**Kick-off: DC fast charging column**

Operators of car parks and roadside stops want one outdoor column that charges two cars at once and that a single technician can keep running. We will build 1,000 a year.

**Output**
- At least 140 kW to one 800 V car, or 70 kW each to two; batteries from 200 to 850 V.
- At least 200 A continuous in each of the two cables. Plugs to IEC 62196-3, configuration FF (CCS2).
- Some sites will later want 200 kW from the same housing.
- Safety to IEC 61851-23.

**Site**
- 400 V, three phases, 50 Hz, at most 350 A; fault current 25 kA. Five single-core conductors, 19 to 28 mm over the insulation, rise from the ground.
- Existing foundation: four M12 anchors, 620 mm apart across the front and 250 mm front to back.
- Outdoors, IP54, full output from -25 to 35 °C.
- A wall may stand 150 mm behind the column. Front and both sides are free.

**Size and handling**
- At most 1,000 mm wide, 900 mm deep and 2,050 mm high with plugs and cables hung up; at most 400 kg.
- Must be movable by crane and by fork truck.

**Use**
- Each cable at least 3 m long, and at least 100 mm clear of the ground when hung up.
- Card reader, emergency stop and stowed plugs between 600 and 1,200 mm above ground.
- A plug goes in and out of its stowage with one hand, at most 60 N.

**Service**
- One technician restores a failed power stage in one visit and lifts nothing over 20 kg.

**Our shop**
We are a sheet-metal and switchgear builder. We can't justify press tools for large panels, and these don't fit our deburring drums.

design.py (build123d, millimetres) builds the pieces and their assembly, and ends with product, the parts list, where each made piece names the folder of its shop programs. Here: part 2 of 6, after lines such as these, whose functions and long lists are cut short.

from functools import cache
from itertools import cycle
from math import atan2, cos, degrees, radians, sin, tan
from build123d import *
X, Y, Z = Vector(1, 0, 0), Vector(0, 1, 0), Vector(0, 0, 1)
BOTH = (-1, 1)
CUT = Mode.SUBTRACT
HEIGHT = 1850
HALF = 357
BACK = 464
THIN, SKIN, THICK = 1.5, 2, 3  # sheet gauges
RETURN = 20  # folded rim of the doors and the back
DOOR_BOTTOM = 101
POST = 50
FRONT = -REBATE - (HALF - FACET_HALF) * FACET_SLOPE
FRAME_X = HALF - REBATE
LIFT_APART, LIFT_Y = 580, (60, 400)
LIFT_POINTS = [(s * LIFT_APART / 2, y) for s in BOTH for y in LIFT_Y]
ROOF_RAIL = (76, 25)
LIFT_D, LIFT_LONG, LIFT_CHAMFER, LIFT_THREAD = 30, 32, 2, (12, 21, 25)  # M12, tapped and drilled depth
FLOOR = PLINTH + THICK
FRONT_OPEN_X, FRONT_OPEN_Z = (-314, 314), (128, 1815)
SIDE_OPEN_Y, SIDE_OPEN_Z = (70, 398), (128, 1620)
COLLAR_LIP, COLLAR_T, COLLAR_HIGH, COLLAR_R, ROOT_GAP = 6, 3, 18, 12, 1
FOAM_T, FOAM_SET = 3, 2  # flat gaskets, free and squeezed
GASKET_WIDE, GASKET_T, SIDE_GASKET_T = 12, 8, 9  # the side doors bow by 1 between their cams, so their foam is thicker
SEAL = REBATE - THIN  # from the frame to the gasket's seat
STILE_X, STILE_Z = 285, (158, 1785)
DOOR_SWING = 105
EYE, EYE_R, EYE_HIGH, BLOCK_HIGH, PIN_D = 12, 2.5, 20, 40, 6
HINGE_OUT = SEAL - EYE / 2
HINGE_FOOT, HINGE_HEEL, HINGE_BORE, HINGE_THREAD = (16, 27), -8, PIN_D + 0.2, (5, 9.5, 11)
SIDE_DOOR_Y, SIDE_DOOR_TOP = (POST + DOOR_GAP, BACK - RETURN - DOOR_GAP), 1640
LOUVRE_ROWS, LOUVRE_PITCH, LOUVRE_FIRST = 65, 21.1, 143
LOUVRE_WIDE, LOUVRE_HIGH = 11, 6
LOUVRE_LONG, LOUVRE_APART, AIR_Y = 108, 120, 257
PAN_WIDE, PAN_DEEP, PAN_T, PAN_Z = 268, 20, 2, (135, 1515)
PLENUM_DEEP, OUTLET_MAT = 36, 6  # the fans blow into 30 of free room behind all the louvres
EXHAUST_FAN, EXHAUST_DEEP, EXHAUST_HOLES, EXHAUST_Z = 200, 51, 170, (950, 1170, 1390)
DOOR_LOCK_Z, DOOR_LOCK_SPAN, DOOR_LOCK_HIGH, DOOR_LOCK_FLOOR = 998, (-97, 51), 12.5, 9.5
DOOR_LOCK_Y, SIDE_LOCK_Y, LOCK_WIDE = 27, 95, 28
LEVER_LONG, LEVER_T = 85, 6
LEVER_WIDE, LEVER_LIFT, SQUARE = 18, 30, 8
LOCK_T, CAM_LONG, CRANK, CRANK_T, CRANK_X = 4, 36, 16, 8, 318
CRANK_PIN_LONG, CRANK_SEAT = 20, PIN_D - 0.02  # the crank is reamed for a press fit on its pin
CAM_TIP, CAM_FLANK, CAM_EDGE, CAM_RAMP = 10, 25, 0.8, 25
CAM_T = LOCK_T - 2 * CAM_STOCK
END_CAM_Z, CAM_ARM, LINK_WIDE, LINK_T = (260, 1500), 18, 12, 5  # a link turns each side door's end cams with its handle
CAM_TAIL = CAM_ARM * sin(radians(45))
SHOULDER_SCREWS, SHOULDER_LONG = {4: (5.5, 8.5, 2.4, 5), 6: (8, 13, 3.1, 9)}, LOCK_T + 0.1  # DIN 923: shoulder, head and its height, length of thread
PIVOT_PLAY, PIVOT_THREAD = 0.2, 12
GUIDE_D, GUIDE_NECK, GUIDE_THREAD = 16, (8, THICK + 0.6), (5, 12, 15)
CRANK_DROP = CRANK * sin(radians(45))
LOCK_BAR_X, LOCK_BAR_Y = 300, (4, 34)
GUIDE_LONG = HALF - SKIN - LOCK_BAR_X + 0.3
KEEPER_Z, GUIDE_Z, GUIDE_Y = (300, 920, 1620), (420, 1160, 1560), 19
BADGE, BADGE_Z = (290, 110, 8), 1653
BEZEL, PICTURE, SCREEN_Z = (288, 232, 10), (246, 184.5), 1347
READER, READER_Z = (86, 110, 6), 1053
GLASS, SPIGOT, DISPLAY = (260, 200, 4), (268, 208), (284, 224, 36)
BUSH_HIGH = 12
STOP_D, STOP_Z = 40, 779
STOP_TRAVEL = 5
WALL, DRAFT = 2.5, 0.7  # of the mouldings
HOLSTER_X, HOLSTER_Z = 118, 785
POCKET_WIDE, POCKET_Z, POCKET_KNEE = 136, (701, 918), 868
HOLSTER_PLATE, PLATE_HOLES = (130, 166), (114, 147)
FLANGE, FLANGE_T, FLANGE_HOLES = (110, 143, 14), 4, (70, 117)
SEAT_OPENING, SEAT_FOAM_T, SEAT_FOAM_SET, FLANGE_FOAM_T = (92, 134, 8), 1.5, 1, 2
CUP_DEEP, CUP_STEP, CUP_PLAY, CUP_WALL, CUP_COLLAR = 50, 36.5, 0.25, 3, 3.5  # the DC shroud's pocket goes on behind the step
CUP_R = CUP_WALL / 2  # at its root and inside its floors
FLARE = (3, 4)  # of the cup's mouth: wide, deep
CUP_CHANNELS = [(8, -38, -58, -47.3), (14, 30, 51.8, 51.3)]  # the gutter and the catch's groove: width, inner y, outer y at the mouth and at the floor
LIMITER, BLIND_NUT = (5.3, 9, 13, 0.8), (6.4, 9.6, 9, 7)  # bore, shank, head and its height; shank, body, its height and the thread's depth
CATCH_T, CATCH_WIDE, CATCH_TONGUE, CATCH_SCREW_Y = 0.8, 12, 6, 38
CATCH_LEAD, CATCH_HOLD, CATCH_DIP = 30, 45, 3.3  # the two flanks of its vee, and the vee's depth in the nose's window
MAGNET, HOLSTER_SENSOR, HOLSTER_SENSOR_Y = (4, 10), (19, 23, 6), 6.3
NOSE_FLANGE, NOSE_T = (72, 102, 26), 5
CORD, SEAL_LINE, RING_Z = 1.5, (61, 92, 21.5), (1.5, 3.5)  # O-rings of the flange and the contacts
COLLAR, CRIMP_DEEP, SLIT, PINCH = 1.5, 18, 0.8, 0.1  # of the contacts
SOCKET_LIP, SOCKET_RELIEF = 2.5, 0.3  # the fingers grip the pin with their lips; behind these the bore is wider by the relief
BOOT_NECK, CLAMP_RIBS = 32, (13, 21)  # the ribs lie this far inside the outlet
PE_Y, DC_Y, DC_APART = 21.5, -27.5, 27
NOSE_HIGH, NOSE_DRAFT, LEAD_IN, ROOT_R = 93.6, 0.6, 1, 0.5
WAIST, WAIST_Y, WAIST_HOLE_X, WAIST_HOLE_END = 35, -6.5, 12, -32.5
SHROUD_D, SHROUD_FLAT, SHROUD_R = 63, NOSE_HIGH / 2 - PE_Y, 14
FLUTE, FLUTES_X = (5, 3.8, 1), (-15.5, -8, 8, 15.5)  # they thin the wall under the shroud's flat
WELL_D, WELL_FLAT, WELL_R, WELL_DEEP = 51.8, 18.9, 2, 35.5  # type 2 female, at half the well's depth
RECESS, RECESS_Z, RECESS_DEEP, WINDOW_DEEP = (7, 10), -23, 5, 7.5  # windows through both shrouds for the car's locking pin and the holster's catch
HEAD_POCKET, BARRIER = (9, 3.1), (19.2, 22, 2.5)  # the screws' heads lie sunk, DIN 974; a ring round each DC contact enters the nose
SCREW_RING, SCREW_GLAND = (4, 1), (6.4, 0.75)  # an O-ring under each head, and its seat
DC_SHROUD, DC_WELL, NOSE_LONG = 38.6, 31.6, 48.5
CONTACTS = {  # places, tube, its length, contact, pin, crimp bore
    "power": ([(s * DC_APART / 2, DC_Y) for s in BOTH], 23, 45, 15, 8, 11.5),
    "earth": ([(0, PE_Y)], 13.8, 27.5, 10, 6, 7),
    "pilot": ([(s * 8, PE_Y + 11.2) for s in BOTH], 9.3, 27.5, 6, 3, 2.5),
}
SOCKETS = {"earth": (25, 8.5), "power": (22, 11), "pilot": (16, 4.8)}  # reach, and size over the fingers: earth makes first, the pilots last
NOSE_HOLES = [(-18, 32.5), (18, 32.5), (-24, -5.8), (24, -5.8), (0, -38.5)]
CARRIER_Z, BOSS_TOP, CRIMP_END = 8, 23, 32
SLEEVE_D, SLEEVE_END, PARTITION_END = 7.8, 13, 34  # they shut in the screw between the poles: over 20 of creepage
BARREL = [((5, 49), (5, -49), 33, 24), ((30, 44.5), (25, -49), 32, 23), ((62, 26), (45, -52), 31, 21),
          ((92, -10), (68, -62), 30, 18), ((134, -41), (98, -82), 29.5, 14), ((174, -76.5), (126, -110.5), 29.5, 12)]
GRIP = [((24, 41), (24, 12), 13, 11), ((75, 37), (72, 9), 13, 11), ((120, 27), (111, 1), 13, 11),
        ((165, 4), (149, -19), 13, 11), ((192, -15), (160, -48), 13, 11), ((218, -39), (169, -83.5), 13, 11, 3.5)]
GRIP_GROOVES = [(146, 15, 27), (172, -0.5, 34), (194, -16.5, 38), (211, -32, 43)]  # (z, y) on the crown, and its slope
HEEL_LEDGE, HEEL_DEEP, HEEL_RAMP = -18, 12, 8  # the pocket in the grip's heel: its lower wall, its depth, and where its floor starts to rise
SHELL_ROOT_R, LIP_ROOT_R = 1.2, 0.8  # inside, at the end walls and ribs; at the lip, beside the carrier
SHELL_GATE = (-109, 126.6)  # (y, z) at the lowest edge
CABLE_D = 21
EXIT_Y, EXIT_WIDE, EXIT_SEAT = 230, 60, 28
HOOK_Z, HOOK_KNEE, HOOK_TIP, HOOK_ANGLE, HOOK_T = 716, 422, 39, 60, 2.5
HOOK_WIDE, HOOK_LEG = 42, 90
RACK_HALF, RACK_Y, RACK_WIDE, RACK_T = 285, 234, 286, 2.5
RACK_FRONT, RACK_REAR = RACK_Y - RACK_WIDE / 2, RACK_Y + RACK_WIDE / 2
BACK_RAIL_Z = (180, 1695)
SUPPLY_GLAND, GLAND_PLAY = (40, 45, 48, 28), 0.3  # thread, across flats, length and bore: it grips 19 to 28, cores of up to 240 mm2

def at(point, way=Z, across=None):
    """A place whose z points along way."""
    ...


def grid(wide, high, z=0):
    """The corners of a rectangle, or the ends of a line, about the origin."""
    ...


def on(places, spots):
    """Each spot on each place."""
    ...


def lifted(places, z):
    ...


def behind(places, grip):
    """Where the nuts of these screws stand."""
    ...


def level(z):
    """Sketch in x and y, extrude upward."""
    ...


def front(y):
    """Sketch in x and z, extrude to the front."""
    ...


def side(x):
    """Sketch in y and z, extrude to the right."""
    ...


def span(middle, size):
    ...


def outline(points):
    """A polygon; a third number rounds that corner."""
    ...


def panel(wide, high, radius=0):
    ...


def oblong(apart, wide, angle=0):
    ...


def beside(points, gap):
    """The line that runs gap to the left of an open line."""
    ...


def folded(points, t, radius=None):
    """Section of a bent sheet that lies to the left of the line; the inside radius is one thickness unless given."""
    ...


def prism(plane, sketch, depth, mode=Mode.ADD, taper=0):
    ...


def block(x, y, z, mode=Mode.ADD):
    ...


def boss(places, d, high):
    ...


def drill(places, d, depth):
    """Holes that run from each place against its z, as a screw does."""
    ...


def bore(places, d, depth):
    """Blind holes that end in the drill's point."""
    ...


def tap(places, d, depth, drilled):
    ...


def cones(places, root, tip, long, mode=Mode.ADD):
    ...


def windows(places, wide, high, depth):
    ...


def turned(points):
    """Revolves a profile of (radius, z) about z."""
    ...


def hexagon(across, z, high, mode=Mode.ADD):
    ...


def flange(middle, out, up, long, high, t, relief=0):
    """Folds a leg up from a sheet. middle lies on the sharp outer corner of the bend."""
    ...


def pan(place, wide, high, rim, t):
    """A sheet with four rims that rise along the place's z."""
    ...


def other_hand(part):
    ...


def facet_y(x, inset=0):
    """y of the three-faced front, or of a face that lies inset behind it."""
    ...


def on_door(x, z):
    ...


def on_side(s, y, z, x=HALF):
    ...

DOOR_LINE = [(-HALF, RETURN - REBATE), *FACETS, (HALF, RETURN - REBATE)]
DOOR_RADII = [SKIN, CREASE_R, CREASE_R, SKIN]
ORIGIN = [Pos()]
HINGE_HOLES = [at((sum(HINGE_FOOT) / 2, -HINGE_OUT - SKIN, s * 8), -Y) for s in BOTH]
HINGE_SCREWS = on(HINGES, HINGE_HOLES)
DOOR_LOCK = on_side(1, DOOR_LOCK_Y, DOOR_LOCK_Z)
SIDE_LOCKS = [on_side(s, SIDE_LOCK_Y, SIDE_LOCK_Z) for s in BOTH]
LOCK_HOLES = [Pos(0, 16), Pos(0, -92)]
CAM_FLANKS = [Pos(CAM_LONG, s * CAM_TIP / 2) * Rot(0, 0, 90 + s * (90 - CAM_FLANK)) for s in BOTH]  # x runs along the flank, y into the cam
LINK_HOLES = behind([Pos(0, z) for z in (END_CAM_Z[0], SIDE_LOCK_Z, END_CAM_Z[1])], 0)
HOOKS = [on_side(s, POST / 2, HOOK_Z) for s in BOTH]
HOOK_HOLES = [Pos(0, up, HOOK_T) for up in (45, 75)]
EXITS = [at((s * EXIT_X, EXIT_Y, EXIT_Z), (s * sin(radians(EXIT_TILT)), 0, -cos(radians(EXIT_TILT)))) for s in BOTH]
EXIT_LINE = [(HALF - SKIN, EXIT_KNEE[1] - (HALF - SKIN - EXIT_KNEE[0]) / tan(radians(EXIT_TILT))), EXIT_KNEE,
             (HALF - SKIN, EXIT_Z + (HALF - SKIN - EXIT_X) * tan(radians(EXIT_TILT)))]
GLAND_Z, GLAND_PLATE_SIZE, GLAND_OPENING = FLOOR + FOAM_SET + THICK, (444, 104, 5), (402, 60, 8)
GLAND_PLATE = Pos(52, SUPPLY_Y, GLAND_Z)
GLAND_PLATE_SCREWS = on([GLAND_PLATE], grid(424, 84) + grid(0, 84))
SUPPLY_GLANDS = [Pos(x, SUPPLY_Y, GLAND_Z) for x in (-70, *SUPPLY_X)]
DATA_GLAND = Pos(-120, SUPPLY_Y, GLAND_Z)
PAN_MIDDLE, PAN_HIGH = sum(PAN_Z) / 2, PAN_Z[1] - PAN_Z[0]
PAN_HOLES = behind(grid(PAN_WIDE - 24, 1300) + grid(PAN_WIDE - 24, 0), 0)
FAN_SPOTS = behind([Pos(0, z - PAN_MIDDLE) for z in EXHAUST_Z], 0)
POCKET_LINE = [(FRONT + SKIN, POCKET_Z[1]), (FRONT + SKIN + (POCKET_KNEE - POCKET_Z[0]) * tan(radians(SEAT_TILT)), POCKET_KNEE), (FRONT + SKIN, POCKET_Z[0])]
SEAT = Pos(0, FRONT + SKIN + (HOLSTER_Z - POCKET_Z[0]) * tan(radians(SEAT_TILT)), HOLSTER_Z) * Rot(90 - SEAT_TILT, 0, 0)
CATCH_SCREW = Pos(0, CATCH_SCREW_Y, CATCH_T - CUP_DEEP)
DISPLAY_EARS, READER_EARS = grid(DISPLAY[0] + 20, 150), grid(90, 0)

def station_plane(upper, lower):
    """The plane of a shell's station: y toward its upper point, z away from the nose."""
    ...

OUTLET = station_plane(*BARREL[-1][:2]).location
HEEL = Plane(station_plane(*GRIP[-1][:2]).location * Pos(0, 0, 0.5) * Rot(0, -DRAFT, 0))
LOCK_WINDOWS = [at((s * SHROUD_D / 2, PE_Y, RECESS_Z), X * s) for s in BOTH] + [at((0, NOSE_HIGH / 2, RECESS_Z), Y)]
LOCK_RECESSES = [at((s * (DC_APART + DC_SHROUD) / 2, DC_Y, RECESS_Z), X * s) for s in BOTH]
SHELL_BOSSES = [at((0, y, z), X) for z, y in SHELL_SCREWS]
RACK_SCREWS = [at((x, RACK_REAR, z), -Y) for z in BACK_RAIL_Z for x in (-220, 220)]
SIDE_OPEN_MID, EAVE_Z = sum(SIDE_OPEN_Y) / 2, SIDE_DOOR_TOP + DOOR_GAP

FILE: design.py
def make_back_wall():
    with BuildPart() as wall:
        prism(level(FLOOR), folded([(HALF, BACK - RETURN), (HALF, BACK), (-HALF, BACK), (-HALF, BACK - RETURN)], SKIN), HEIGHT - SKIN - FLOOR)
    return wall.part


def make_back_rail():  # hat section that carries the rack
    foot, crown = BACK - SKIN, RACK_REAR + RACK_T + THICK
    with BuildPart() as rail:
        prism(side(-265), folded([(foot, -74), (foot, -52), (crown, -30), (crown, 30), (foot, 52), (foot, 74)], THICK), 530)
        drill([Pos(0, 0, -BACK_RAIL_Z[0]) * screw for screw in RACK_SCREWS[:2]], 6, 10)
    return rail.part


def plain_front_post():
    with BuildPart() as post:
        line = [(FRONT_OPEN_X[1], 0), (HALF, 0), (HALF, POST), (FRAME_X, POST), (FRAME_X, SIDE_OPEN_Y[0])]
        prism(level(FLOOR), folded(line, SKIN), HEIGHT - SKIN - FLOOR)
        drill(on(HOOKS, HOOK_HOLES), 6.6, 10)
    return post.part


def lock_holes(place, t):
    drill([place], 16.2, t)
    drill(on([place], LOCK_HOLES), 4.5, t)


def make_right_front_post():
    with BuildPart() as post:
        add(plain_front_post())
        lock_holes(DOOR_LOCK, SKIN)
    return post.part


def make_left_front_post():
    with BuildPart() as post:
        add(other_hand(plain_front_post()))
        drill(HINGE_SCREWS, 5.5, SKIN)
    return post.part


@cache
def make_right_rear_post():
    with BuildPart() as post:
        prism(level(FLOOR), folded([(FRAME_X, SIDE_OPEN_Y[1]), (FRAME_X, BACK - SKIN), (FRAME_X - 30, BACK - SKIN)], SKIN), HEIGHT - SKIN - FLOOR)
        drill(HINGE_SCREWS, 5.5, SKIN)
    return post.part


def make_left_rear_post():
    return other_hand(make_right_rear_post())


@cache
def make_right_head():
    with BuildPart() as head:
        prism(front(BACK - RETURN), folded([(FRAME_X, EAVE_Z), (HALF, EAVE_Z), (HALF, HEIGHT - SKIN)], SKIN), BACK - RETURN - POST)
        fillet(head.edges().filter_by(Axis.Z).sort_by_distance((FRAME_X, POST, EAVE_Z))[0], SKIN)  # lies in the front post's bend
        block((HALF - SKIN, HALF), span(EXIT_Y, EXIT_WIDE), (EXIT_LINE[0][1], EXIT_LINE[2][1]), CUT)
    return head.part


def make_left_head():
    return other_hand(make_right_head())


def make_eave_filler():  # shuts the eave between rear post and back wall; its toe follows the post's bend
    wall, bend = BACK - SKIN, 2 * SKIN
    with BuildPart() as filler:
        toe = [(FRAME_X - SKIN, wall), (FRAME_X - SKIN, wall - bend), (FRAME_X, wall - bend)]
        prism(level(EAVE_Z), outline([(FRAME_X, BACK - RETURN), (HALF - SKIN, BACK - RETURN), (HALF - SKIN, wall, SKIN), *toe]), SKIN)
        drill([Pos(FRAME_X - bend, wall - bend, EAVE_Z + SKIN)], 2 * bend, SKIN)
    return filler.part


def make_exit_pocket():  # the gland's slanted seat
    with BuildPart() as pocket:
        prism(front(EXIT_WIDE / 2), folded(EXIT_LINE, SKIN), EXIT_WIDE)
        drill([Pos(0, -EXIT_Y, 0) * EXITS[1]], 32 + GLAND_PLAY, SKIN)  # gland hole M32
    return pocket.part


def cheek_outline(line, inward):
    """Closes the side of a pocket, with a land for the weld."""
    (u, first), (knee_u, knee_v), (_, last) = line
    low, high = sorted((first, last))
    return outline([(u, low - 6), (u + 6 * inward, low - 6), (knee_u + 8 * inward, knee_v, 6), (u + 6 * inward, high + 6), (u, high + 6)])


def make_exit_cheek():
    with BuildPart() as cheek:
        prism(front(SKIN / 2), cheek_outline(EXIT_LINE, -1), SKIN)
    return cheek.part


def make_roof():
    with BuildPart() as roof:
        block((-HALF - 1, HALF + 1), (0, BACK), (HEIGHT - SKIN, HEIGHT))
        drill([Pos(x, y, HEIGHT) for x, y in LIFT_POINTS], 13, SKIN)
    return roof.part


def make_roof_rail():  # leads the pull of two eye bolts into the posts
    wide, deep = ROOF_RAIL
    with BuildPart() as rail:
        prism(side(SKIN - FRAME_X), folded([(-wide / 2, 0), (-wide / 2, -deep), (wide / 2, -deep), (wide / 2, 0)], THICK), 2 * (FRAME_X - SKIN))
        drill(grid(LIFT_APART, 0), LIFT_D + 0.2, deep)
    return rail.part


def make_lifting_boss():  # blind M12 for an eye bolt
    with BuildPart() as part:
        boss([Pos(0, 0, -LIFT_LONG)], LIFT_D, LIFT_LONG)
        chamfer(part.edges().sort_by(Axis.Z)[0], LIFT_CHAMFER)
        tap(ORIGIN, *LIFT_THREAD)
    return part.part


def collar_line(across, upright):
    """Width, height and corner radius of a collar's middle line."""
    return *(high - low + 2 * COLLAR_LIP - COLLAR_T for low, high in (across, upright)), COLLAR_R - COLLAR_T / 2


def ring(across, upright, wide, thick):
    """A closed frame round an opening, centred on the collar."""
    long, high, radius = collar_line(across, upright)
    with BuildPart() as frame:
        for grow, mode in ((wide, Mode.ADD), (-wide, CUT)):
            prism(level(0), panel(long + grow, high + grow, radius + grow / 2), thick, mode)
    return frame.part


def collar(across, upright):
    """A flat bar on edge, butt-welded in the middle of its lower side."""
    with BuildPart() as part:
        add(ring(across, upright, COLLAR_T, COLLAR_HIGH))
        block(span(0, ROOT_GAP), (-HEIGHT, 0), (0, COLLAR_HIGH), CUT)
    return part.part


def make_front_collar():
    return collar(FRONT_OPEN_X, FRONT_OPEN_Z)


def make_side_collar():
    return collar(SIDE_OPEN_Y, SIDE_OPEN_Z)


def make_front_gasket():
    return ring(FRONT_OPEN_X, FRONT_OPEN_Z, GASKET_WIDE, GASKET_T)


def make_side_gasket():
    return ring(SIDE_OPEN_Y, SIDE_OPEN_Z, GASKET_WIDE, SIDE_GASKET_T)


def make_cable_hook():
    knee = HOOK_KNEE - HALF
    tip = (HOOK_TIP * sin(radians(HOOK_ANGLE)), knee + HOOK_TIP * cos(radians(HOOK_ANGLE)))
    with BuildPart() as hook:
        prism(side(-HOOK_WIDE / 2), folded([tip, (0, knee), (0, 0), (HOOK_LEG, 0)], HOOK_T), HOOK_WIDE)
        fillet([e for e in hook.edges() if abs(e.length - HOOK_T) < 1e-3], 6)
        drill(HOOK_HOLES, 6.6, HOOK_T)
    return hook.part


def make_gland_plate():  # aluminium, so that no steel closes round one phase
    with BuildPart() as plate:
        prism(Plane(GLAND_PLATE), panel(*GLAND_PLATE_SIZE), -THICK)
        drill(GLAND_PLATE_SCREWS, 5.5, THICK)
        drill(SUPPLY_GLANDS, SUPPLY_GLAND[0] + GLAND_PLAY, THICK)  # gland hole M40
        drill([DATA_GLAND], 20 + GLAND_PLAY, THICK)  # gland hole M20
    return plate.part


def make_gland_gasket():
    with BuildPart() as gasket:
        seat = Plane(GLAND_PLATE).offset(FLOOR - GLAND_Z)
        prism(seat, panel(*GLAND_PLATE_SIZE), FOAM_T)
        prism(seat, panel(*GLAND_OPENING), FOAM_T, CUT)
        drill(GLAND_PLATE_SCREWS, 6, GLAND_Z - FLOOR)
    return gasket.part


def make_grommet():
    with BuildPart() as grommet:
        turned([(2, -3), (6, -3, 1), (6, -RACK_T / 2), (5, -RACK_T / 2), (5, RACK_T / 2), (6, RACK_T / 2), (6, 3, 1), (2, 3)])
    return grommet.part


def make_roof_plug():  # keeps rain out of a lifting boss
    with BuildPart() as plug:
        boss([Pos(0, 0, -16)], LIFT_THREAD[0], 16)
        hexagon(6, 0, -6, CUT)
    return plug.part


def make_gland(thread, across, long, bore):
    with BuildPart() as gland:
        r = across / 2
        turned([(bore / 2, -10), (thread / 2, -10), (thread / 2, long - 6), (r - 0.2, long - 6), (r - 0.2, long, 3), (bore / 2, long)])
        hexagon(across, 0, 6)
        hexagon(across, 0.45 * long, 0.55 * long - 4)
        drill([Pos(0, 0, long)], bore, long)
    return gland.part


def make_nut(d, across, high):
    with BuildPart() as nut:
        hexagon(across, 0, high)
        drill([Pos(0, 0, high)], d, high)
    return nut.part


# ---------------------------------------------------------------- hinges and locks
def hinge_casting():  # the door's rim meets the underside of its arm when fully open
    stop = -EYE / 2 * sin(radians(DOOR_SWING)) - (RETURN - THIN - EYE / 2) * cos(radians(DOOR_SWING))
    near, far = HINGE_FOOT
    with BuildPart() as part:
        profile = [(0, 5), (0, stop), (near, stop, 2), (near, -HINGE_OUT), (far, -HINGE_OUT), (far, HINGE_HEEL), (near + 1, 5)]
        prism(level(-BLOCK_HIGH / 2), outline(profile), BLOCK_HIGH)
        Cylinder(5, BLOCK_HIGH)
        block(span(0, 18), span(0, 18), (-EYE_HIGH / 2, EYE_HIGH / 2 + 0.5), CUT)
    return part.part


def make_hinge_block():
    with BuildPart() as part:
        add(hinge_casting())
        Hole(HINGE_BORE / 2)
        tap(lifted(HINGE_HOLES, -SKIN), *HINGE_THREAD)
    return part.part


def make_hinge_eye():
    with BuildPart() as eye:
        prism(level(0), panel(EYE, EYE, EYE_R), EYE_HIGH)
        Hole(PIN_D / 2)
    return eye.part


def make_pin(d, long):
    with BuildPart() as pin:
        boss(ORIGIN, d, long)
    return pin.part


def make_lock_housing(ends, high, floor, t, domed=False):
    """Escutcheon of a swing handle; its lever lies in a well."""
    low, top = ends
    with BuildPart() as housing:
        if domed:
            profile = [(low, 0), (top, 0), (top, 1), (top - 22, high, 60), (low + 9, high, 18), (low, 2)]
        else:
            profile = [(low, 0), (top, 0), (top, high, 1.5), (low, high, 1.5)]
        prism(side(-LOCK_WIDE / 2), outline(profile), LOCK_WIDE)
        block(span(0, LEVER_WIDE + 0.6), (-LEVER_LONG - 1, 0), (floor, high), CUT)
        block(span(0, LOCK_WIDE), (-16, 12.5), (floor, high), CUT)
        boss([Pos(0, 0, -t - 14)], 16, t + 14)
        drill([Pos(0, 0, high)], 12.1, high + t + 14)
        drill(behind(LOCK_HOLES, 0), 4, 5.5)
    return housing.part


def make_lock_spindle(floor, t, reach, grip):
    with BuildPart() as spindle:
        turned([(0, floor), (6, floor), (6, -t - 14.1), (7.5, -t - 14.1), (7.5, -t - 16), (6, -t - 16), (6, -reach), (0, -reach)])
        block(span(0, SQUARE), span(0, 14), (floor, floor + LEVER_T))
        boss([at((-LEVER_WIDE / 2, 0, floor + LEVER_T / 2), X)], 3, LEVER_WIDE)
        block(span(0, SQUARE), span(0, SQUARE), (0.2 - reach - grip, -reach))
        drill(behind(ORIGIN, reach + grip), 5, 12)
    return spindle.part


def make_lock_lever(cylinder=0):
    with BuildPart() as lever:
        r = LEVER_T / 2
        prism(side(-LEVER_WIDE / 2), Pos((r - LEVER_LONG) / 2, 0) * oblong(LEVER_LONG - r, LEVER_T), LEVER_WIDE)
        block(span(0, SQUARE + 0.2), (-9, r), (-r, r), CUT)
        drill([at((LEVER_WIDE / 2, 0, 0), X)], 3.1, LEVER_WIDE)
        if cylinder:
            boss([Pos(0, -56, r)], 17, cylinder)
        windows([Pos(0, -56, r + cylinder)], 2, 9, 3)  # keyway
    return lever.part


def square_hole(t):
    prism(level(0), panel(SQUARE + 0.1, SQUARE + 0.1), t, CUT)


def cam_blank(driven, t):
    """Its tail has a hole for the link of either door. The driven cam sits on the handle's square, the end cams on shoulder screws."""
    ear = CAM_TAIL + 7
    edge = [(CAM_LONG, CAM_TIP / 2, 3), (CAM_LONG - (ear - CAM_TIP / 2) / tan(radians(CAM_FLANK)), ear, 10), (-ear, ear, 7)]
    with BuildPart() as cam:
        prism(level(0), outline(edge + [(x, -y, r) for x, y, r in edge[::-1]]), t)
        drill(on([Pos(-CAM_TAIL, 0)], grid(0, 2 * CAM_TAIL, t)), SHOULDER_SCREWS[4][0] + PIVOT_PLAY, t)
        if driven:
            square_hole(t)
        else:
            drill([Pos(0, 0, t)], SHOULDER_SCREWS[6][0] + PIVOT_PLAY, t)
    return cam.part


def ramped_cam(driven):  # a ramp along each flank draws the door onto its gasket
    run = (CAM_T - CAM_EDGE) / tan(radians(CAM_RAMP))
    with BuildPart() as cam:
        add(cam_blank(driven, CAM_T))
        for flank in CAM_FLANKS:
            prism(Plane(flank * side(-2 * CAM_LONG).location), outline([(0, CAM_EDGE), (run, CAM_T), (0, CAM_T)]), 4 * CAM_LONG, CUT)
    return cam.part


def make_lock_cam():
    return ramped_cam(True)


def make_end_cam():
    return ramped_cam(False)


def make_cam_link():
    with BuildPart() as link:
        block(span(0, LINK_WIDE), (END_CAM_Z[0] - LINK_WIDE / 2, END_CAM_Z[1] + LINK_WIDE / 2), (0, LINK_T))
        drill(LINK_HOLES, 4, LINK_T)
    return link.part


def make_lock_crank():
    with BuildPart() as crank:
        prism(level(0), Pos(-CRANK_DROP / 2, -CRANK_DROP / 2) * oblong(CRANK, 15, 45), CRANK_T)
        boss(ORIGIN, 22, CRANK_T)
        square_hole(CRANK_T)
        drill([Pos(-CRANK_DROP, -CRANK_DROP, CRANK_T)], CRANK_SEAT, CRANK_T)
    return crank.part


def make_lock_bar():  # three hooks with lead-ins draw the door onto its gasket
    travel, plane = 2 * CRANK_DROP, side(LOCK_BAR_X)
    near = LOCK_BAR_Y[0]
    with BuildPart() as bar:
        block((LOCK_BAR_X, LOCK_BAR_X + THICK), LOCK_BAR_Y, (KEEPER_Z[0] - 10, KEEPER_Z[-1] + 35))
        for z in KEEPER_Z:
            prism(plane, outline([(near, z + 6), (near, z + 22), (-18, z + 22, 6), (-18, z - 12, 2), (-12, z - 12, 2), (-8, z - 2), (-8, z + 6, 1.5)]), THICK)
        for z in GUIDE_Z:
            prism(plane, Pos(GUIDE_Y, z - travel / 2) * oblong(travel - 0.2, 8.2, 90), THICK, CUT)
        prism(plane, Pos(DOOR_LOCK_Y - (CRANK + CRANK_DROP) / 2, DOOR_LOCK_Z - CRANK_DROP) * oblong(6, PIN_D + 0.2), THICK, CUT)
    return bar.part


def make_bar_guide():
    with BuildPart() as guide:
        boss(behind(ORIGIN, 0), *GUIDE_NECK)
        boss([Pos(0, 0, -GUIDE_LONG)], GUIDE_D, GUIDE_LONG - GUIDE_NECK[1])
        tap(ORIGIN, *GUIDE_THREAD)
    return guide.part


def make_keeper():
    middle = LOCK_BAR_X + THICK / 2
    with BuildPart() as keeper:
        left, right = span(middle, 19)
        prism(level(0), outline([(left, -SEAL), (right, -SEAL), (right, -1, 4), (left, -1, 4)]), LOCK_T)
        block(span(middle, 7), (-19, -8), (0, LOCK_T), CUT)
    return keeper.part


def make_door_switch():
    with BuildPart() as switch:
        turned([(0, 4), (9, 4), (9, 0), (6, 0), (6, -28), (0, -28)])
        drill([Pos(0, 0, 4)], 6.1, 4)
        drill(ORIGIN, 8.2, 7)
    return switch.part


def make_switch_plunger():
    with BuildPart() as plunger:
        turned([(0, SEAL), (3, SEAL, 1.5), (3, -4), (4, -4), (4, -6), (0, -6)])
    return plunger.part


# ---------------------------------------------------------------- side doors
def louvre_hood():
    with BuildPart() as hood:
        prism(side(-LOUVRE_LONG / 2), outline([(0, 0), (LOUVRE_WIDE, 0), (0, LOUVRE_HIGH)]), LOUVRE_LONG)
        half = LOUVRE_LONG / 2
        ends = [(-half, 0), (half, 0), (half - LOUVRE_HIGH, LOUVRE_HIGH), (LOUVRE_HIGH - half, LOUVRE_HIGH)]
        prism(front(LOUVRE_WIDE), outline(ends), LOUVRE_WIDE, Mode.INTERSECT)
    return hood.part


@cache
def make_right_door():
    hood = louvre_hood()
    louvres = [on_side(1, AIR_Y + s * LOUVRE_APART / 2, LOUVRE_FIRST + k * LOUVRE_PITCH) for s in BOTH for k in range(LOUVRE_ROWS)]
    with BuildPart() as door:
        middle = (HALF, sum(SIDE_DOOR_Y) / 2, (DOOR_BOTTOM + SIDE_DOOR_TOP) / 2)
        pan(at(middle, -X), SIDE_DOOR_Y[1] - SIDE_DOOR_Y[0], SIDE_DOOR_TOP - DOOR_BOTTOM, RETURN, THIN)
        lock_holes(SIDE_LOCKS[1], THIN)
        with Locations(louvres):
            add(hood)
        with Locations(lifted(louvres, -THIN)):
            add(hood, mode=CUT)
    return door.part


def make_left_door():
    return other_hand(make_right_door())


def make_filter_frame():
    with BuildPart() as frame:
        pan(Pos(), PAN_WIDE, PAN_HIGH, PAN_DEEP + PAN_T - 0.5, PAN_T)
        for k in range(-2, 3):
            prism(level(0), Pos(0, k * 270) * panel(214, 250, 8), PAN_T, CUT)
        drill(PAN_HOLES, 4.5, PAN_T)
    return frame.part


def make_fan_panel():
    with BuildPart() as part:
        pan(Pos(), PAN_WIDE, PAN_HIGH, PLENUM_DEEP + PAN_T - 0.5, PAN_T)
        drill(FAN_SPOTS, EXHAUST_FAN - 8, PAN_T)
        drill(on(FAN_SPOTS, grid(EXHAUST_HOLES, EXHAUST_HOLES)), 4, PAN_T)
        drill(PAN_HOLES, 4.5, PAN_T)
    return part.part


def make_filter_mat(thick):
    return make_slab(PAN_WIDE - 38, PAN_HIGH - 8, thick)


def make_fan_frame(size, deep, holes, bore):
    with BuildPart() as frame:
        prism(level(0), panel(size, size, size / 20), deep)
        drill([Pos(0, 0, deep)], 0.96 * size, deep)
        block(span(0, 0.98 * size), span(0, size / 25), (0, 3))
        block(span(0, size / 25), span(0, 0.98 * size), (0, 3))
        boss(ORIGIN, 0.4 * size, deep / 3)
        drill([Pos(0, 0, deep / 3)], size / 20 + 0.1, deep / 3 - 2)
        drill([Pos(0, 0, 4.1)], size / 10 + 0.2, 2.1)
        drill(grid(holes, holes, deep), bore, deep)
    return frame.part


def make_fan_rotor(size, deep):
    low, high = deep / 3 + 0.1, deep - 2
    with BuildPart() as rotor:
        turned([(0, 2.1), (size / 20, 2.1), (size / 20, 4), (size / 40, 4), (size / 40, low), (size / 5, low), (size / 5, high, 2), (0, high)])
        with Locations([Rot(0, 0, k * 72) * Pos(0.3 * size, 0, (low + high) / 2) * Rot(40, 0, 0) for k in range(5)]):
            Box(0.32 * size, 0.25 * size, size / 60)
    return rotor.part


def make_fan_guard():
    with BuildPart() as guard:
        with BuildSketch():
            for r in range(96, 10, -10):
                Circle(r)
                Circle(r - 2, mode=CUT)
            for angle in (45, -45):
                Rectangle(EXHAUST_HOLES / cos(radians(45)), 3, rotation=angle)
            with Locations(grid(EXHAUST_HOLES, EXHAUST_HOLES)):
                Circle(5)
                Circle(2.25, mode=CUT)
        extrude(amount=THIN)
    return guard.part


def make_bush(d, bore, long):
    with BuildPart() as bush:
        boss(ORIGIN, d, long)
        Hole(bore / 2)
    return bush.part


def make_weld_stud(d, thread, long, deep=9):
    with BuildPart() as stud:
        boss(ORIGIN, d, long)
        boss(ORIGIN, 15, 1)  # weld flange
        drill([Pos(0, 0, long)], thread, deep)
    return stud.part


# ---------------------------------------------------------------- front door
def door_inside():
    points = beside(DOOR_LINE, SKIN)
    return outline([points[0], *[(*p, r) for p, r in zip(points[1:], DOOR_RADII)], points[-1]])


def make_door_skin():
    with BuildPart() as skin:
        prism(level(DOOR_BOTTOM), folded(DOOR_LINE, SKIN, DOOR_RADII), HEIGHT - DOOR_BOTTOM)
        openings = [Pos(0, BADGE_Z) * panel(200, 60), Pos(0, SCREEN_Z) * panel(SPIGOT[0] + 1, SPIGOT[1] + 1), Pos(0, READER_Z) * panel(68, 92)]
        openings += [Pos(s * HOLSTER_X, sum(POCKET_Z) / 2) * panel(POCKET_WIDE, POCKET_Z[1] - POCKET_Z[0], 5) for s in BOTH]
        for opening in openings:
            prism(front(FRONT), opening, -SKIN, CUT)
        drill([on_door(0, STOP_Z)], 22.5, SKIN)  # 22 mm hole
    return skin.part


def make_door_cap():
    with BuildPart() as cap:
        prism(level(0), door_inside(), SKIN)
    return cap.part

def make_door_rail():  # stiffener and gasket seat
    with BuildPart() as rail:
        prism(level(0), door_inside(), SKIN)
        block((-FRAME_X, FRAME_X), (FRONT, -SEAL - 2 * SKIN), (0, SKIN), Mode.INTERSECT)
        flange((0, -SEAL, 0), Y, Z, 2 * FRAME_X, 45, SKIN)
    return rail.part


def make_door_stile():  # stiffener and gasket seat
    long = STILE_Z[1] - STILE_Z[0]
    with BuildPart() as stile:
        prism(level(-long / 2), folded([(FRAME_X, -SEAL), (STILE_X, -SEAL), (STILE_X, facet_y(STILE_X + SKIN, SKIN))], SKIN), long)
    return stile.part


def make_holster_pocket():
    with BuildPart() as pocket:
        prism(side(-POCKET_WIDE / 2), folded(POCKET_LINE, SKIN), POCKET_WIDE)
        prism(Plane(SEAT), panel(*SEAT_OPENING), -SKIN, CUT)
        drill(on([SEAT], grid(*PLATE_HOLES)), 4, SKIN)
    return pocket.part


def make_holster_cheek():
    with BuildPart() as cheek:
        prism(side(-SKIN / 2), cheek_outline(POCKET_LINE, 1), SKIN)
    return cheek.part


def nose_lobes(gap):
    """Sections round the nose's upper shroud, waist and DC shroud, each with its depth in the cup."""
    return [(flatted(SHROUD_D, SHROUD_FLAT, SHROUD_R, gap), CUP_STEP), (Pos(0, WAIST_Y) * panel(WAIST + 2 + 2 * gap, 12), CUP_STEP),
            (Pos(0, DC_Y) * oblong(DC_APART, DC_SHROUD + 2 * gap), CUP_DEEP)]


def cup_channel(wide, inner, outer, wall):
    """Section of the channel under or over the cup."""
    return Pos(0, (inner + outer) / 2) * panel(wide + 2 * wall, abs(outer - inner) + 2 * wall, 1 + max(wall, 0))


def cup_opening(depth, gap):
    """Lets the holster's cup through."""
    for section, _ in nose_lobes(CUP_PLAY + CUP_WALL + gap):
        prism(level(0), section, depth, CUT)
    for wide, inner, mouth, _ in CUP_CHANNELS:
        prism(level(0), cup_channel(wide + 1, inner, mouth, CUP_WALL + 0.5), depth, CUT)


def flange_hollow(play=0):
    with BuildSketch() as hollow:
        RectangleRounded(FLANGE[0] - 4 - 2 * play, FLANGE[1] - 4 - 2 * play, FLANGE[2] - 2)
        with Locations(grid(*FLANGE_HOLES)):
            Circle(8.5 + play, mode=CUT)
        with Locations(grid(FLANGE_HOLES[0], FLANGE[1])):
            Rectangle(17 + 2 * play, FLANGE[1] - FLANGE_HOLES[1], mode=CUT)
        fillet([corner for corner in hollow.vertices() if abs(corner.Y) > FLANGE_HOLES[1] / 2 + 5], 3 - play)
    return hollow.sketch


def make_seat_gasket():  # between the pocket and the holster's plate
    with BuildPart() as gasket:
        prism(level(0), panel(*HOLSTER_PLATE, 3), SEAT_FOAM_T)
        prism(level(0), panel(*SEAT_OPENING), SEAT_FOAM_T, CUT)
        drill(grid(*PLATE_HOLES, SEAT_FOAM_T), 5, SEAT_FOAM_T)
    return gasket.part


def make_flange_gasket():  # lies in the hollow of the holster's flange
    with BuildPart() as gasket:
        prism(level(0), flange_hollow(0.5), FLANGE_FOAM_T)
        cup_opening(FLANGE_FOAM_T, CUP_COLLAR + 0.3)
    return gasket.part


def make_holster_plate():
    with BuildPart() as plate:
        prism(level(0), panel(*HOLSTER_PLATE, 3), SKIN)
        cup_opening(SKIN, CUP_R + 0.3)
        drill(grid(*PLATE_HOLES, SKIN), 4.5, SKIN)
        drill(grid(*FLANGE_HOLES, SKIN), BLIND_NUT[0], SKIN)
    return plate.part


def cup_lobe(section, top, floor, radius, collar=None):
    """Drafted and rounded at its floor. With a collar, which bears on the steel plate, it has a fillet into that too."""
    with BuildPart() as lobe:
        prism(level(top), section, floor - top, taper=NOSE_DRAFT)
        fillet(lobe.edges().group_by(Axis.Z)[0], radius)
        if collar:
            prism(level(-WALL), collar, WALL - FLANGE_T)
            fillet(lobe.faces().filter_by(Plane.XY).sort_by(Axis.Z)[1].inner_wires()[0].edges(), CUP_R)
    return lobe.part


def make_holster():  # the cup has the outline of the IEC 62196-3 FF nose and takes it one way up only
    flare, flare_deep = FLARE
    with BuildPart() as holster:
        prism(level(-FLANGE_T), panel(*FLANGE), FLANGE_T, taper=3)
        fillet(holster.edges().group_by(Axis.Z)[-1], 1.5)
        prism(level(-FLANGE_T), flange_hollow(), FLANGE_T - WALL, CUT)
        collars = [section for section, _ in nose_lobes(CUP_PLAY + CUP_WALL + CUP_COLLAR)[::2]]
        for wall, start, mode in ((CUP_WALL, -1, Mode.ADD), (0, 0, CUT)):
            upper, (waist, _), lower = nose_lobes(CUP_PLAY + wall)
            prism(level(start), waist, -start - CUP_STEP - wall, mode, NOSE_DRAFT)
            for (section, deep), collar in zip((upper, lower), collars):
                add(cup_lobe(section, start, -deep - wall, CUP_R + wall, collar if wall else None), mode=mode)
            for wide, inner, mouth, floor in CUP_CHANNELS:  # the gutter falls to the mouth and drains the cup
                loft([level(start) * cup_channel(wide + 1, inner, mouth, wall), level(-CUP_DEEP - wall) * cup_channel(wide - 0.2, 1.025 * inner, floor, wall)], mode=mode)
        for section, _ in nose_lobes(CUP_PLAY + flare)[::2]:
            prism(level(0), section, -flare_deep - 0.5, CUT, degrees(atan2(flare, flare_deep)))
        cones(behind([CATCH_SCREW], CATCH_T), 7.5, 7, 12)  # blind boss for the catch's screw
        cones(behind([CATCH_SCREW], CATCH_T), 2.9, 2.7, 10, CUT)
        drill(grid(*FLANGE_HOLES), 14, FLANGE_T - WALL)
        drill(grid(*FLANGE_HOLES), LIMITER[1] + 0.3, FLANGE_T)
    return holster.part


def make_limiter():  # takes the screw's force past the plastic to the plate
    hole, shank, head, high = LIMITER
    with BuildPart() as limiter:
        turned([(hole / 2, -WALL), (shank / 2, -WALL), (shank / 2, 0), (head / 2, 0), (head / 2, high), (hole / 2, high)])
    return limiter.part


def make_holster_catch():  # a leaf whose vee drops into the nose's upper window: about 25 N push the plug in, 40 N pull it out
    lead, hold = tan(radians(CATCH_LEAD)), tan(radians(CATCH_HOLD))
    edge = RECESS_Z - RECESS[1] / 2
    top = NOSE_HIGH / 2 + edge * tan(radians(NOSE_DRAFT))
    arm, apex, knee = top + 1.5, edge + CATCH_DIP / hold, edge - 1.5 / hold
    line = [(top + 0.6, apex + (CATCH_DIP + 0.6) / lead), (top - CATCH_DIP, apex), (arm, knee), (arm, CATCH_T - CUP_DEEP), (CATCH_SCREW_Y - 6, CATCH_T - CUP_DEEP)]
    with BuildPart() as catch:
        prism(side(-CATCH_WIDE / 2), folded(line, CATCH_T, 4 * CATCH_T), CATCH_WIDE)
        for s in BOTH:
            flank = [(s * CATCH_WIDE / 2, knee - 10), (s * CATCH_TONGUE / 2, knee - 2), (s * CATCH_TONGUE / 2, 0), (s * CATCH_WIDE / 2, 0)]
            prism(front(NOSE_HIGH), outline(flank), NOSE_HIGH, CUT)
        drill([CATCH_SCREW], 3.8, CATCH_T)
    return catch.part


def make_slab(wide, high, thick, radius=0):
    with BuildPart() as slab:
        prism(level(0), panel(wide, high, radius), thick)
    return slab.part


def make_badge():  # also the antenna's window
    return make_slab(*BADGE[:2], SKIN, BADGE[2])


def make_reader_window():
    return make_slab(*READER[:2], SKIN, READER[2])


def make_screen_bezel():
    with BuildPart() as bezel:
        prism(level(0), panel(*BEZEL), WALL, taper=3)
        fillet(bezel.edges().group_by(Axis.Z)[-1], 1)
        prism(level(0), panel(*SPIGOT, 3), -3, taper=1)
        prism(level(0), panel(GLASS[0] + 3, GLASS[1] + 3, 1), -3, CUT, taper=-1)
        prism(level(0), panel(*PICTURE, 0.5), WALL, CUT, taper=-3)
    return bezel.part


def make_screen_gasket():
    with BuildPart() as gasket:
        prism(level(0), panel(*DISPLAY[:2], 3), FOAM_T)
        prism(level(0), panel(SPIGOT[0] + 2, SPIGOT[1] + 2, 3), FOAM_T, CUT)
    return gasket.part


def make_display():
    wide, high, deep = DISPLAY
    with BuildPart() as display:
        prism(level(GLASS[2] - SKIN), panel(wide, high, 3), deep)
        prism(level(BUSH_HIGH), panel(wide + 36, 180, 4), SKIN)
        drill(lifted(DISPLAY_EARS, BUSH_HIGH + SKIN), 4.5, SKIN)
    return display.part


def make_card_reader():
    with BuildPart() as reader:
        prism(level(-1), panel(64, 88, 3), 20)
        prism(level(BUSH_HIGH), panel(104, 24, 4), SKIN)
        drill(lifted(READER_EARS, BUSH_HIGH + SKIN), 4.5, SKIN)
    return reader.part


def make_stop_body():  # 22 mm device
    with BuildPart() as body:
        turned([(0, -22), (10, -22), (10, -14), (11, -14), (11, 0), (15, 0), (15, 8, 2), (7.05, 8), (7.05, 2), (8.1, 2), (8.1, -STOP_TRAVEL), (0, -STOP_TRAVEL)])
    return body.part


def make_stop_button():
    with BuildPart() as button:
        r = STOP_D / 2
        with BuildSketch(Plane.XZ) as profile:
            with BuildLine():
                Polyline((0, 28), (0, 0), (8, 0), (8, 2), (7, 2), (7, 15), (r, 15), (r, 24))
                TangentArc((0, 28), (r, 24), tangent=(1, 0))
            make_face()
            fillet(profile.vertices().group_by(Axis.X)[-1], 2.5)
        revolve(axis=Axis.Z)
    return button.part


def make_stop_contacts():
    with BuildPart() as contacts:
        prism(level(-14), panel(30, 40, 2), -30)
        drill([Pos(0, 0, -14)], 20, 8)
    return contacts.part


# ---------------------------------------------------------------- plug
def flatted(d, flat, radius, grow=0):
    """The type 2 outline: a circle with a flat on top."""
    with BuildSketch() as sketch:
        with Locations((0, PE_Y)):
            Circle(d / 2 + grow)
        with Locations((0, PE_Y + flat + grow + d / 2)):
            Rectangle(2 * d, d, mode=CUT)
        fillet(sketch.vertices().group_by(Axis.Y)[-1], radius + grow)
    return sketch.sketch


def shroud(section, long, lead_in):
    """Drafted, with a lead-in round its tip and a fillet into the flange."""
    with BuildPart() as part:
        prism(level(0), section, -long, taper=NOSE_DRAFT)
        chamfer(part.edges().group_by(Axis.Z)[0], lead_in)
        prism(level(0), seal_land(4), 1)
        fillet(part.faces().filter_by(Plane.XY).sort_by(Axis.Z)[1].inner_wires()[0].edges(), ROOT_R)
    return part.part


def barriers(top, play=0):
    """A drafted ring round each DC contact's collar: it lengthens the creepage to the other pole and to the lowest screw."""
    inner, outer, deep = BARRIER
    roots, long = [at((x, y, top), -Z) for x, y in CONTACTS["power"][0]], top - NOSE_T + deep + play
    with BuildPart() as rings:
        cones(roots, outer + 2 * play + 0.2, outer + 2 * play, long)
        cones(roots, inner - 2 * play - 0.2, inner - 2 * play, long, CUT)
    return rings.part


def seal_land(grow):
    wide, high, radius = SEAL_LINE
    return panel(wide + 2 * grow, high + 2 * grow, radius + grow)


def make_nose_seal():  # an O-ring as it lies in the flange's groove
    line = seal_land(0).wire()
    with BuildPart() as seal:
        with BuildSketch(Plane(line @ 0, z_dir=line % 0)):
            Circle(CORD / 2)
        sweep(path=line)
    return seal.part


def make_o_ring(inside, cord=CORD):
    with BuildPart() as part:
        Torus((inside + cord) / 2, cord / 2)
    return part.part


def make_contact_sensor():  # clips round a power contact's barrel
    d = CONTACTS["power"][3]
    with BuildPart() as sensor:
        boss(ORIGIN, d + 2.4, 8)
        block(span(0, 5), (0, d / 2 + 4), (0, 8))
        block(span(0, 6), (-d, 0), (0, 8), CUT)
        Hole(d / 2)
    return sensor.part


def make_plug_nose():
    lean, heads = tan(radians(NOSE_DRAFT)), [at((x, y, 0), -Z) for x, y in NOSE_HOLES]
    with BuildPart() as nose:
        prism(level(NOSE_T), panel(*NOSE_FLANGE), -NOSE_T, taper=1)
        add(shroud(flatted(SHROUD_D, SHROUD_FLAT, SHROUD_R), WELL_DEEP, LEAD_IN))
        add(shroud(Pos(0, DC_Y) * oblong(DC_APART, DC_SHROUD), NOSE_LONG, LEAD_IN / 2))
        prism(level(0), Pos(0, WAIST_Y) * panel(WAIST, 10), -WELL_DEEP, taper=NOSE_DRAFT)
        with BuildSketch() as coring:
            add(seal_land(-2.5))
            for spots, d in [(NOSE_HOLES, 14)] + [(spots, tube + 4) for spots, tube, *_ in CONTACTS.values()]:
                with Locations(spots):
                    Circle(d / 2, mode=CUT)
        prism(level(NOSE_T), Sketch([face for face in coring.faces() if face.area > 50]), -THIN, CUT)
        cones([at((s * WAIST_HOLE_X, WAIST_Y, NOSE_T), -Z) for s in BOTH], 5.4, MAGNET[0] + 0.2, NOSE_T - WAIST_HOLE_END, CUT)  # one takes the magnet
        prism(level(NOSE_T), Pos(0, WAIST_Y - 1.4) * panel(WAIST - 20, 2.4), -WELL_DEEP - 1, CUT, taper=NOSE_DRAFT)
        for x, y in [(x, NOSE_HIGH / 2) for x in FLUTES_X] + [(0, PE_Y + WELL_FLAT)]:
            prism(level(-WELL_DEEP), Pos(x, y) * panel(*FLUTE), WELL_DEEP, CUT, taper=NOSE_DRAFT)
        for grow, deep, taper in ((0, WELL_DEEP, NOSE_DRAFT), (LEAD_IN / 2, LEAD_IN, 45)):
            prism(level(-WELL_DEEP), flatted(WELL_D, WELL_FLAT, WELL_R, lean * WELL_DEEP / 2 + grow), deep, CUT, taper=taper)
        for grow, deep, taper in ((0, NOSE_LONG, NOSE_DRAFT), (LEAD_IN / 2, LEAD_IN, 45)):
            prism(level(-NOSE_LONG), Pos(0, DC_Y) * oblong(DC_APART, DC_WELL + 1 + grow), deep, CUT, taper=taper)
        for spots, tube, long, contact, pin, _ in CONTACTS.values():
            roots = [at((x, y, 0), -Z) for x, y in spots]
            cones(roots, tube, tube - 2 * lean * long, long)
            cones(lifted(roots, -NOSE_T), contact + 0.1 + 2 * lean * (long + 3), contact + 0.1, long + 3, CUT)
            cones(lifted(roots, -NOSE_T), contact + 1.8, contact, 1.6, CUT)  # lead-in for the contact's O-ring
            drill(lifted(roots, long), pin + 0.6, 3)
        cones([Pos(x, y, NOSE_T) for x, y in NOSE_HOLES[:-1]], SLEEVE_D, SLEEVE_D - 0.2, CARRIER_Z - NOSE_T)  # the carrier is screwed against these
        cones([Pos(*NOSE_HOLES[-1], NOSE_T)], SLEEVE_D, SLEEVE_D - 0.2, SLEEVE_END - NOSE_T)
        cones([Pos(x, y) for x, y in NOSE_HOLES], 4.6, 4.3, SLEEVE_END, CUT)
        drill(lifted(heads, ROOT_R), HEAD_POCKET[0], HEAD_POCKET[1] + ROOT_R)
        drill(lifted(heads, -HEAD_POCKET[1]), *SCREW_GLAND)
        prism(level(NOSE_T), seal_land(1) - seal_land(-1), -0.8 * CORD, CUT)
        add(barriers(NOSE_T, 0.15), mode=CUT)
        windows(LOCK_WINDOWS, *RECESS, WINDOW_DEEP)
        windows(LOCK_RECESSES, *RECESS, RECESS_DEEP)
    return nose.part


def make_contact_carrier():
    with BuildPart() as carrier:
        prism(level(CARRIER_Z), panel(59, 90, 21), THICK, taper=1)
        cones([Pos(x, y, CARRIER_Z) for x, y in NOSE_HOLES[:-1]], 8.8, 8.4, BOSS_TOP - CARRIER_Z)
        lowest, high = [Pos(*NOSE_HOLES[-1])], PARTITION_END - CARRIER_Z
        cones(lifted(lowest, CARRIER_Z), 12, 9.6, high)  # a chimney round the lowest screw, and a wall between the poles
        prism(level(CARRIER_Z), Pos(0, DC_Y + 4) * panel(2.4, 26), high, taper=NOSE_DRAFT)
        cones(lifted(lowest, CARRIER_Z), SLEEVE_D + 0.3, SLEEVE_D + 0.1, SLEEVE_END - CARRIER_Z, CUT)
        cones(lifted(lowest, BOSS_TOP), 6, 6.3, PARTITION_END - BOSS_TOP, CUT)
        add(barriers(CARRIER_Z))
        seats = [at((x, y, BOSS_TOP), -Z) for x, y in NOSE_HOLES]
        cones(seats, 5.08, 4.9, 9, CUT)
        cones(seats, 4.8, 4.4, BOSS_TOP - CARRIER_Z, CUT)
        for spots, _, _, contact, _, _ in CONTACTS.values():
            drill([Pos(x, y, BOSS_TOP) for x, y in spots], contact + 0.3, BOSS_TOP)
    return carrier.part


def contact_sizes(kind):
    """Outside, finger, socket and crimp diameters; z of the tip; depths of the socket and of its slits; the slitting saw."""
    *_, d, pin, crimp = CONTACTS[kind]
    reach, fingers = SOCKETS[kind]
    return d, fingers, pin - PINCH, crimp, -reach, reach - 3, 0.75 * reach, 63


def socket_contact(kind):  # four sprung fingers, O-ring groove, collar and crimp barrel
    d, fingers, socket, crimp, tip, deep, slit, saw = contact_sizes(kind)
    r, root, (low, high) = d / 2, (d - CORD) / 2, RING_Z
    with BuildPart() as contact:
        turned([(0, tip), (fingers / 2, tip), (fingers / 2, tip + deep), (r, tip + deep), (r, low), (root, low), (root, high), (r, high), (r, NOSE_T), (r + COLLAR, NOSE_T),
                (r + COLLAR, CARRIER_Z), (r, CARRIER_Z), (r, CRIMP_END), (0, CRIMP_END)])
        bore([at((0, 0, tip), -Z)], socket, deep)
        drill([at((0, 0, tip + SOCKET_LIP), -Z)], socket + SOCKET_RELIEF, deep - SOCKET_LIP - 0.5)
        cones([Pos(0, 0, tip)], socket + 1, socket, 0.5, CUT)
        bore([Pos(0, 0, CRIMP_END)], crimp, CRIMP_DEEP)
        drill([at(Z * (tip + slit - saw / 2) + way * SLIT / 2, way) for way in (X, Y)], saw, SLIT)
    return contact.part


def make_power_contact():
    return socket_contact("power")


def make_earth_contact():
    return socket_contact("earth")


def make_pilot_contact():
    return socket_contact("pilot")


def shell_body(stations, wall=0, first=0, last=0):
    """A smooth half body through the stations, drafted along x and reaching past the parting. With wall: the room inside it."""
    lean, past = tan(radians(2)), 3 + wall
    with BuildPart() as body:
        sections = []
        for k, (upper, lower, half, *radii) in enumerate(stations):
            high, wide = (Vector(upper) - Vector(lower)).length / 2 - wall, half - wall
            corner = high - wide * lean
            shape = outline([(-past, -high - past * lean), (wide, -corner, radii[-1] - wall), (wide, corner, radii[0] - wall), (-past, high + past * lean)])
            sections.append(station_plane(upper, lower).offset(first / 2 * (k == 0) + (1 - last) * (k == len(stations) - 1)) * shape)
        loft(sections)
        split(bisect_by=Plane(station_plane(*stations[-1][:2]).location * Pos(0, 0, -last) * Rot(0, DRAFT, 0)), keep=Keep.BOTTOM)
        if first:
            split(bisect_by=Plane(station_plane(*stations[0][:2]).location * Pos(stations[0][2] - wall, 0, first) * Rot(0, -DRAFT, 0)))
    return body.part


def shell_room(stations, first, last):
    """The room inside a half body, rounded where it meets an end wall."""
    with BuildPart() as room:
        add(shell_body(stations, WALL, first, last))
        for station, radius in [(stations[-1], SHELL_ROOT_R)] + [(stations[0], LIP_ROOT_R)] * bool(first):
            ends = [face for face in room.faces().filter_by(GeomType.PLANE) if face.center().X > 0]
            end = ShapeList(ends).sort_by_distance(station_plane(*station[:2]).origin)[0]
            fillet([edge for edge in end.edges() if edge.center().X > 0], radius)
    return room.part


def heel_arch():
    return outline([(-2, HEEL_LEDGE - 0.2), (10, HEEL_LEDGE, 1), (10, 19, 18), (-2, 29)])


def heel_slot():
    return outline([(-2, -30.2), (10, -30, 1), (10, -22, 1), (-2, -21.8)])


def heel_pocket(x, reach, wall=0):
    """The deep part of the heel's arch from the side, drafted from x on."""
    ledge, deep, ramp = HEEL_LEDGE + 0.3 - wall, HEEL_DEEP + wall, HEEL_RAMP + wall / 2
    across = Plane(station_plane(*GRIP[-1][:2]).location * side(x).location)
    with BuildPart() as pocket:
        prism(across, outline([(ledge, -1), (ledge, -deep, 1 + wall), (ramp, -deep, 3 + wall), (ramp + deep - 1, -1)]), reach, taper=DRAFT)
    return pocket.part


@cache
def plug_half(boss_d):
    """The right half of the handle, with its screw bosses."""
    with BuildPart() as bosses:
        cones(lifted(SHELL_BOSSES, -8), boss_d - 0.2, boss_d + 1, 45)
        cones(lifted(SHELL_BOSSES, -8), 3, 2.1, 45, CUT)  # cored for a 3.5 thread-forming screw
    with BuildPart() as room:
        add(shell_room(BARREL, CARRIER_Z - NOSE_T, 3))
        add(shell_room(GRIP, 0, 5.5))
        add(heel_pocket(12, -20, WALL), mode=CUT)
        fillet([edge for edge in room.edges(Select.NEW) if edge.center().X > 0], 1)
        for depth in CLAMP_RIBS:  # two bulkheads bite the cable's sheath
            prism(Plane(OUTLET * front(25).location), Pos(0, -depth) * outline([(-8, -0.6), (32, -1.1), (32, 1.1), (-8, 0.6)]), 60, CUT)
            fillet([edge for edge in room.edges(Select.NEW) if edge.center().X > 0], SHELL_ROOT_R)
        add(bosses.part, mode=CUT)
    with BuildPart() as grooves:
        with Locations([Pos(0, y, z) * Rot(slope, 0, 0) for z, y, slope in GRIP_GROOVES]):
            Box(30, 14, 1.2)
        add(shell_body(GRIP, 0.5), mode=CUT)
    with BuildPart() as half:
        add(shell_body(BARREL))
        add(shell_body(GRIP))
        add(grooves.part, mode=CUT)
        add(room.part, mode=CUT)
        prism(level(NOSE_T), panel(56, 86, 19), CARRIER_Z - NOSE_T, CUT)  # the lip is clamped between nose and carrier
        drill([OUTLET], BOOT_NECK, 4)
        drill([OUTLET], CABLE_D - 1, CLAMP_RIBS[-1] + 2)
        prism(HEEL, heel_arch(), -3.5, CUT)  # pointed arch in the grip's heel
        add(heel_pocket(-2, 11), mode=CUT)
        prism(HEEL, heel_slot(), -3.5, CUT)  # and the slot under it
        split(bisect_by=Plane(Pos(0, *SHELL_GATE) * Rot(0, 0, DRAFT) * Rot(-90, 0, 0)))  # a small flat takes the gate
        split(bisect_by=Plane.YZ)
    return half.part


def make_right_shell():
    with BuildPart() as shell:
        add(plug_half(11))
        drill(lifted(SHELL_BOSSES, 3), 3.8, 3)
        cones(lifted(SHELL_BOSSES, 3), 7.2, 8, 35, CUT)
    return shell.part


def make_left_shell():
    with BuildPart() as shell:
        add(other_hand(plug_half(7)))
    return shell.part


def make_cable_boot():
    r = CABLE_D / 2
    with BuildPart() as boot:
        turned([(r, -7), (18.5, -7), (18.5, -3), (BOOT_NECK / 2, -3), (BOOT_NECK / 2, 0), (19.5, 0), (19, 2), (15, 4), (r + 1.5, 12), (r, 12)])
    return boot.part
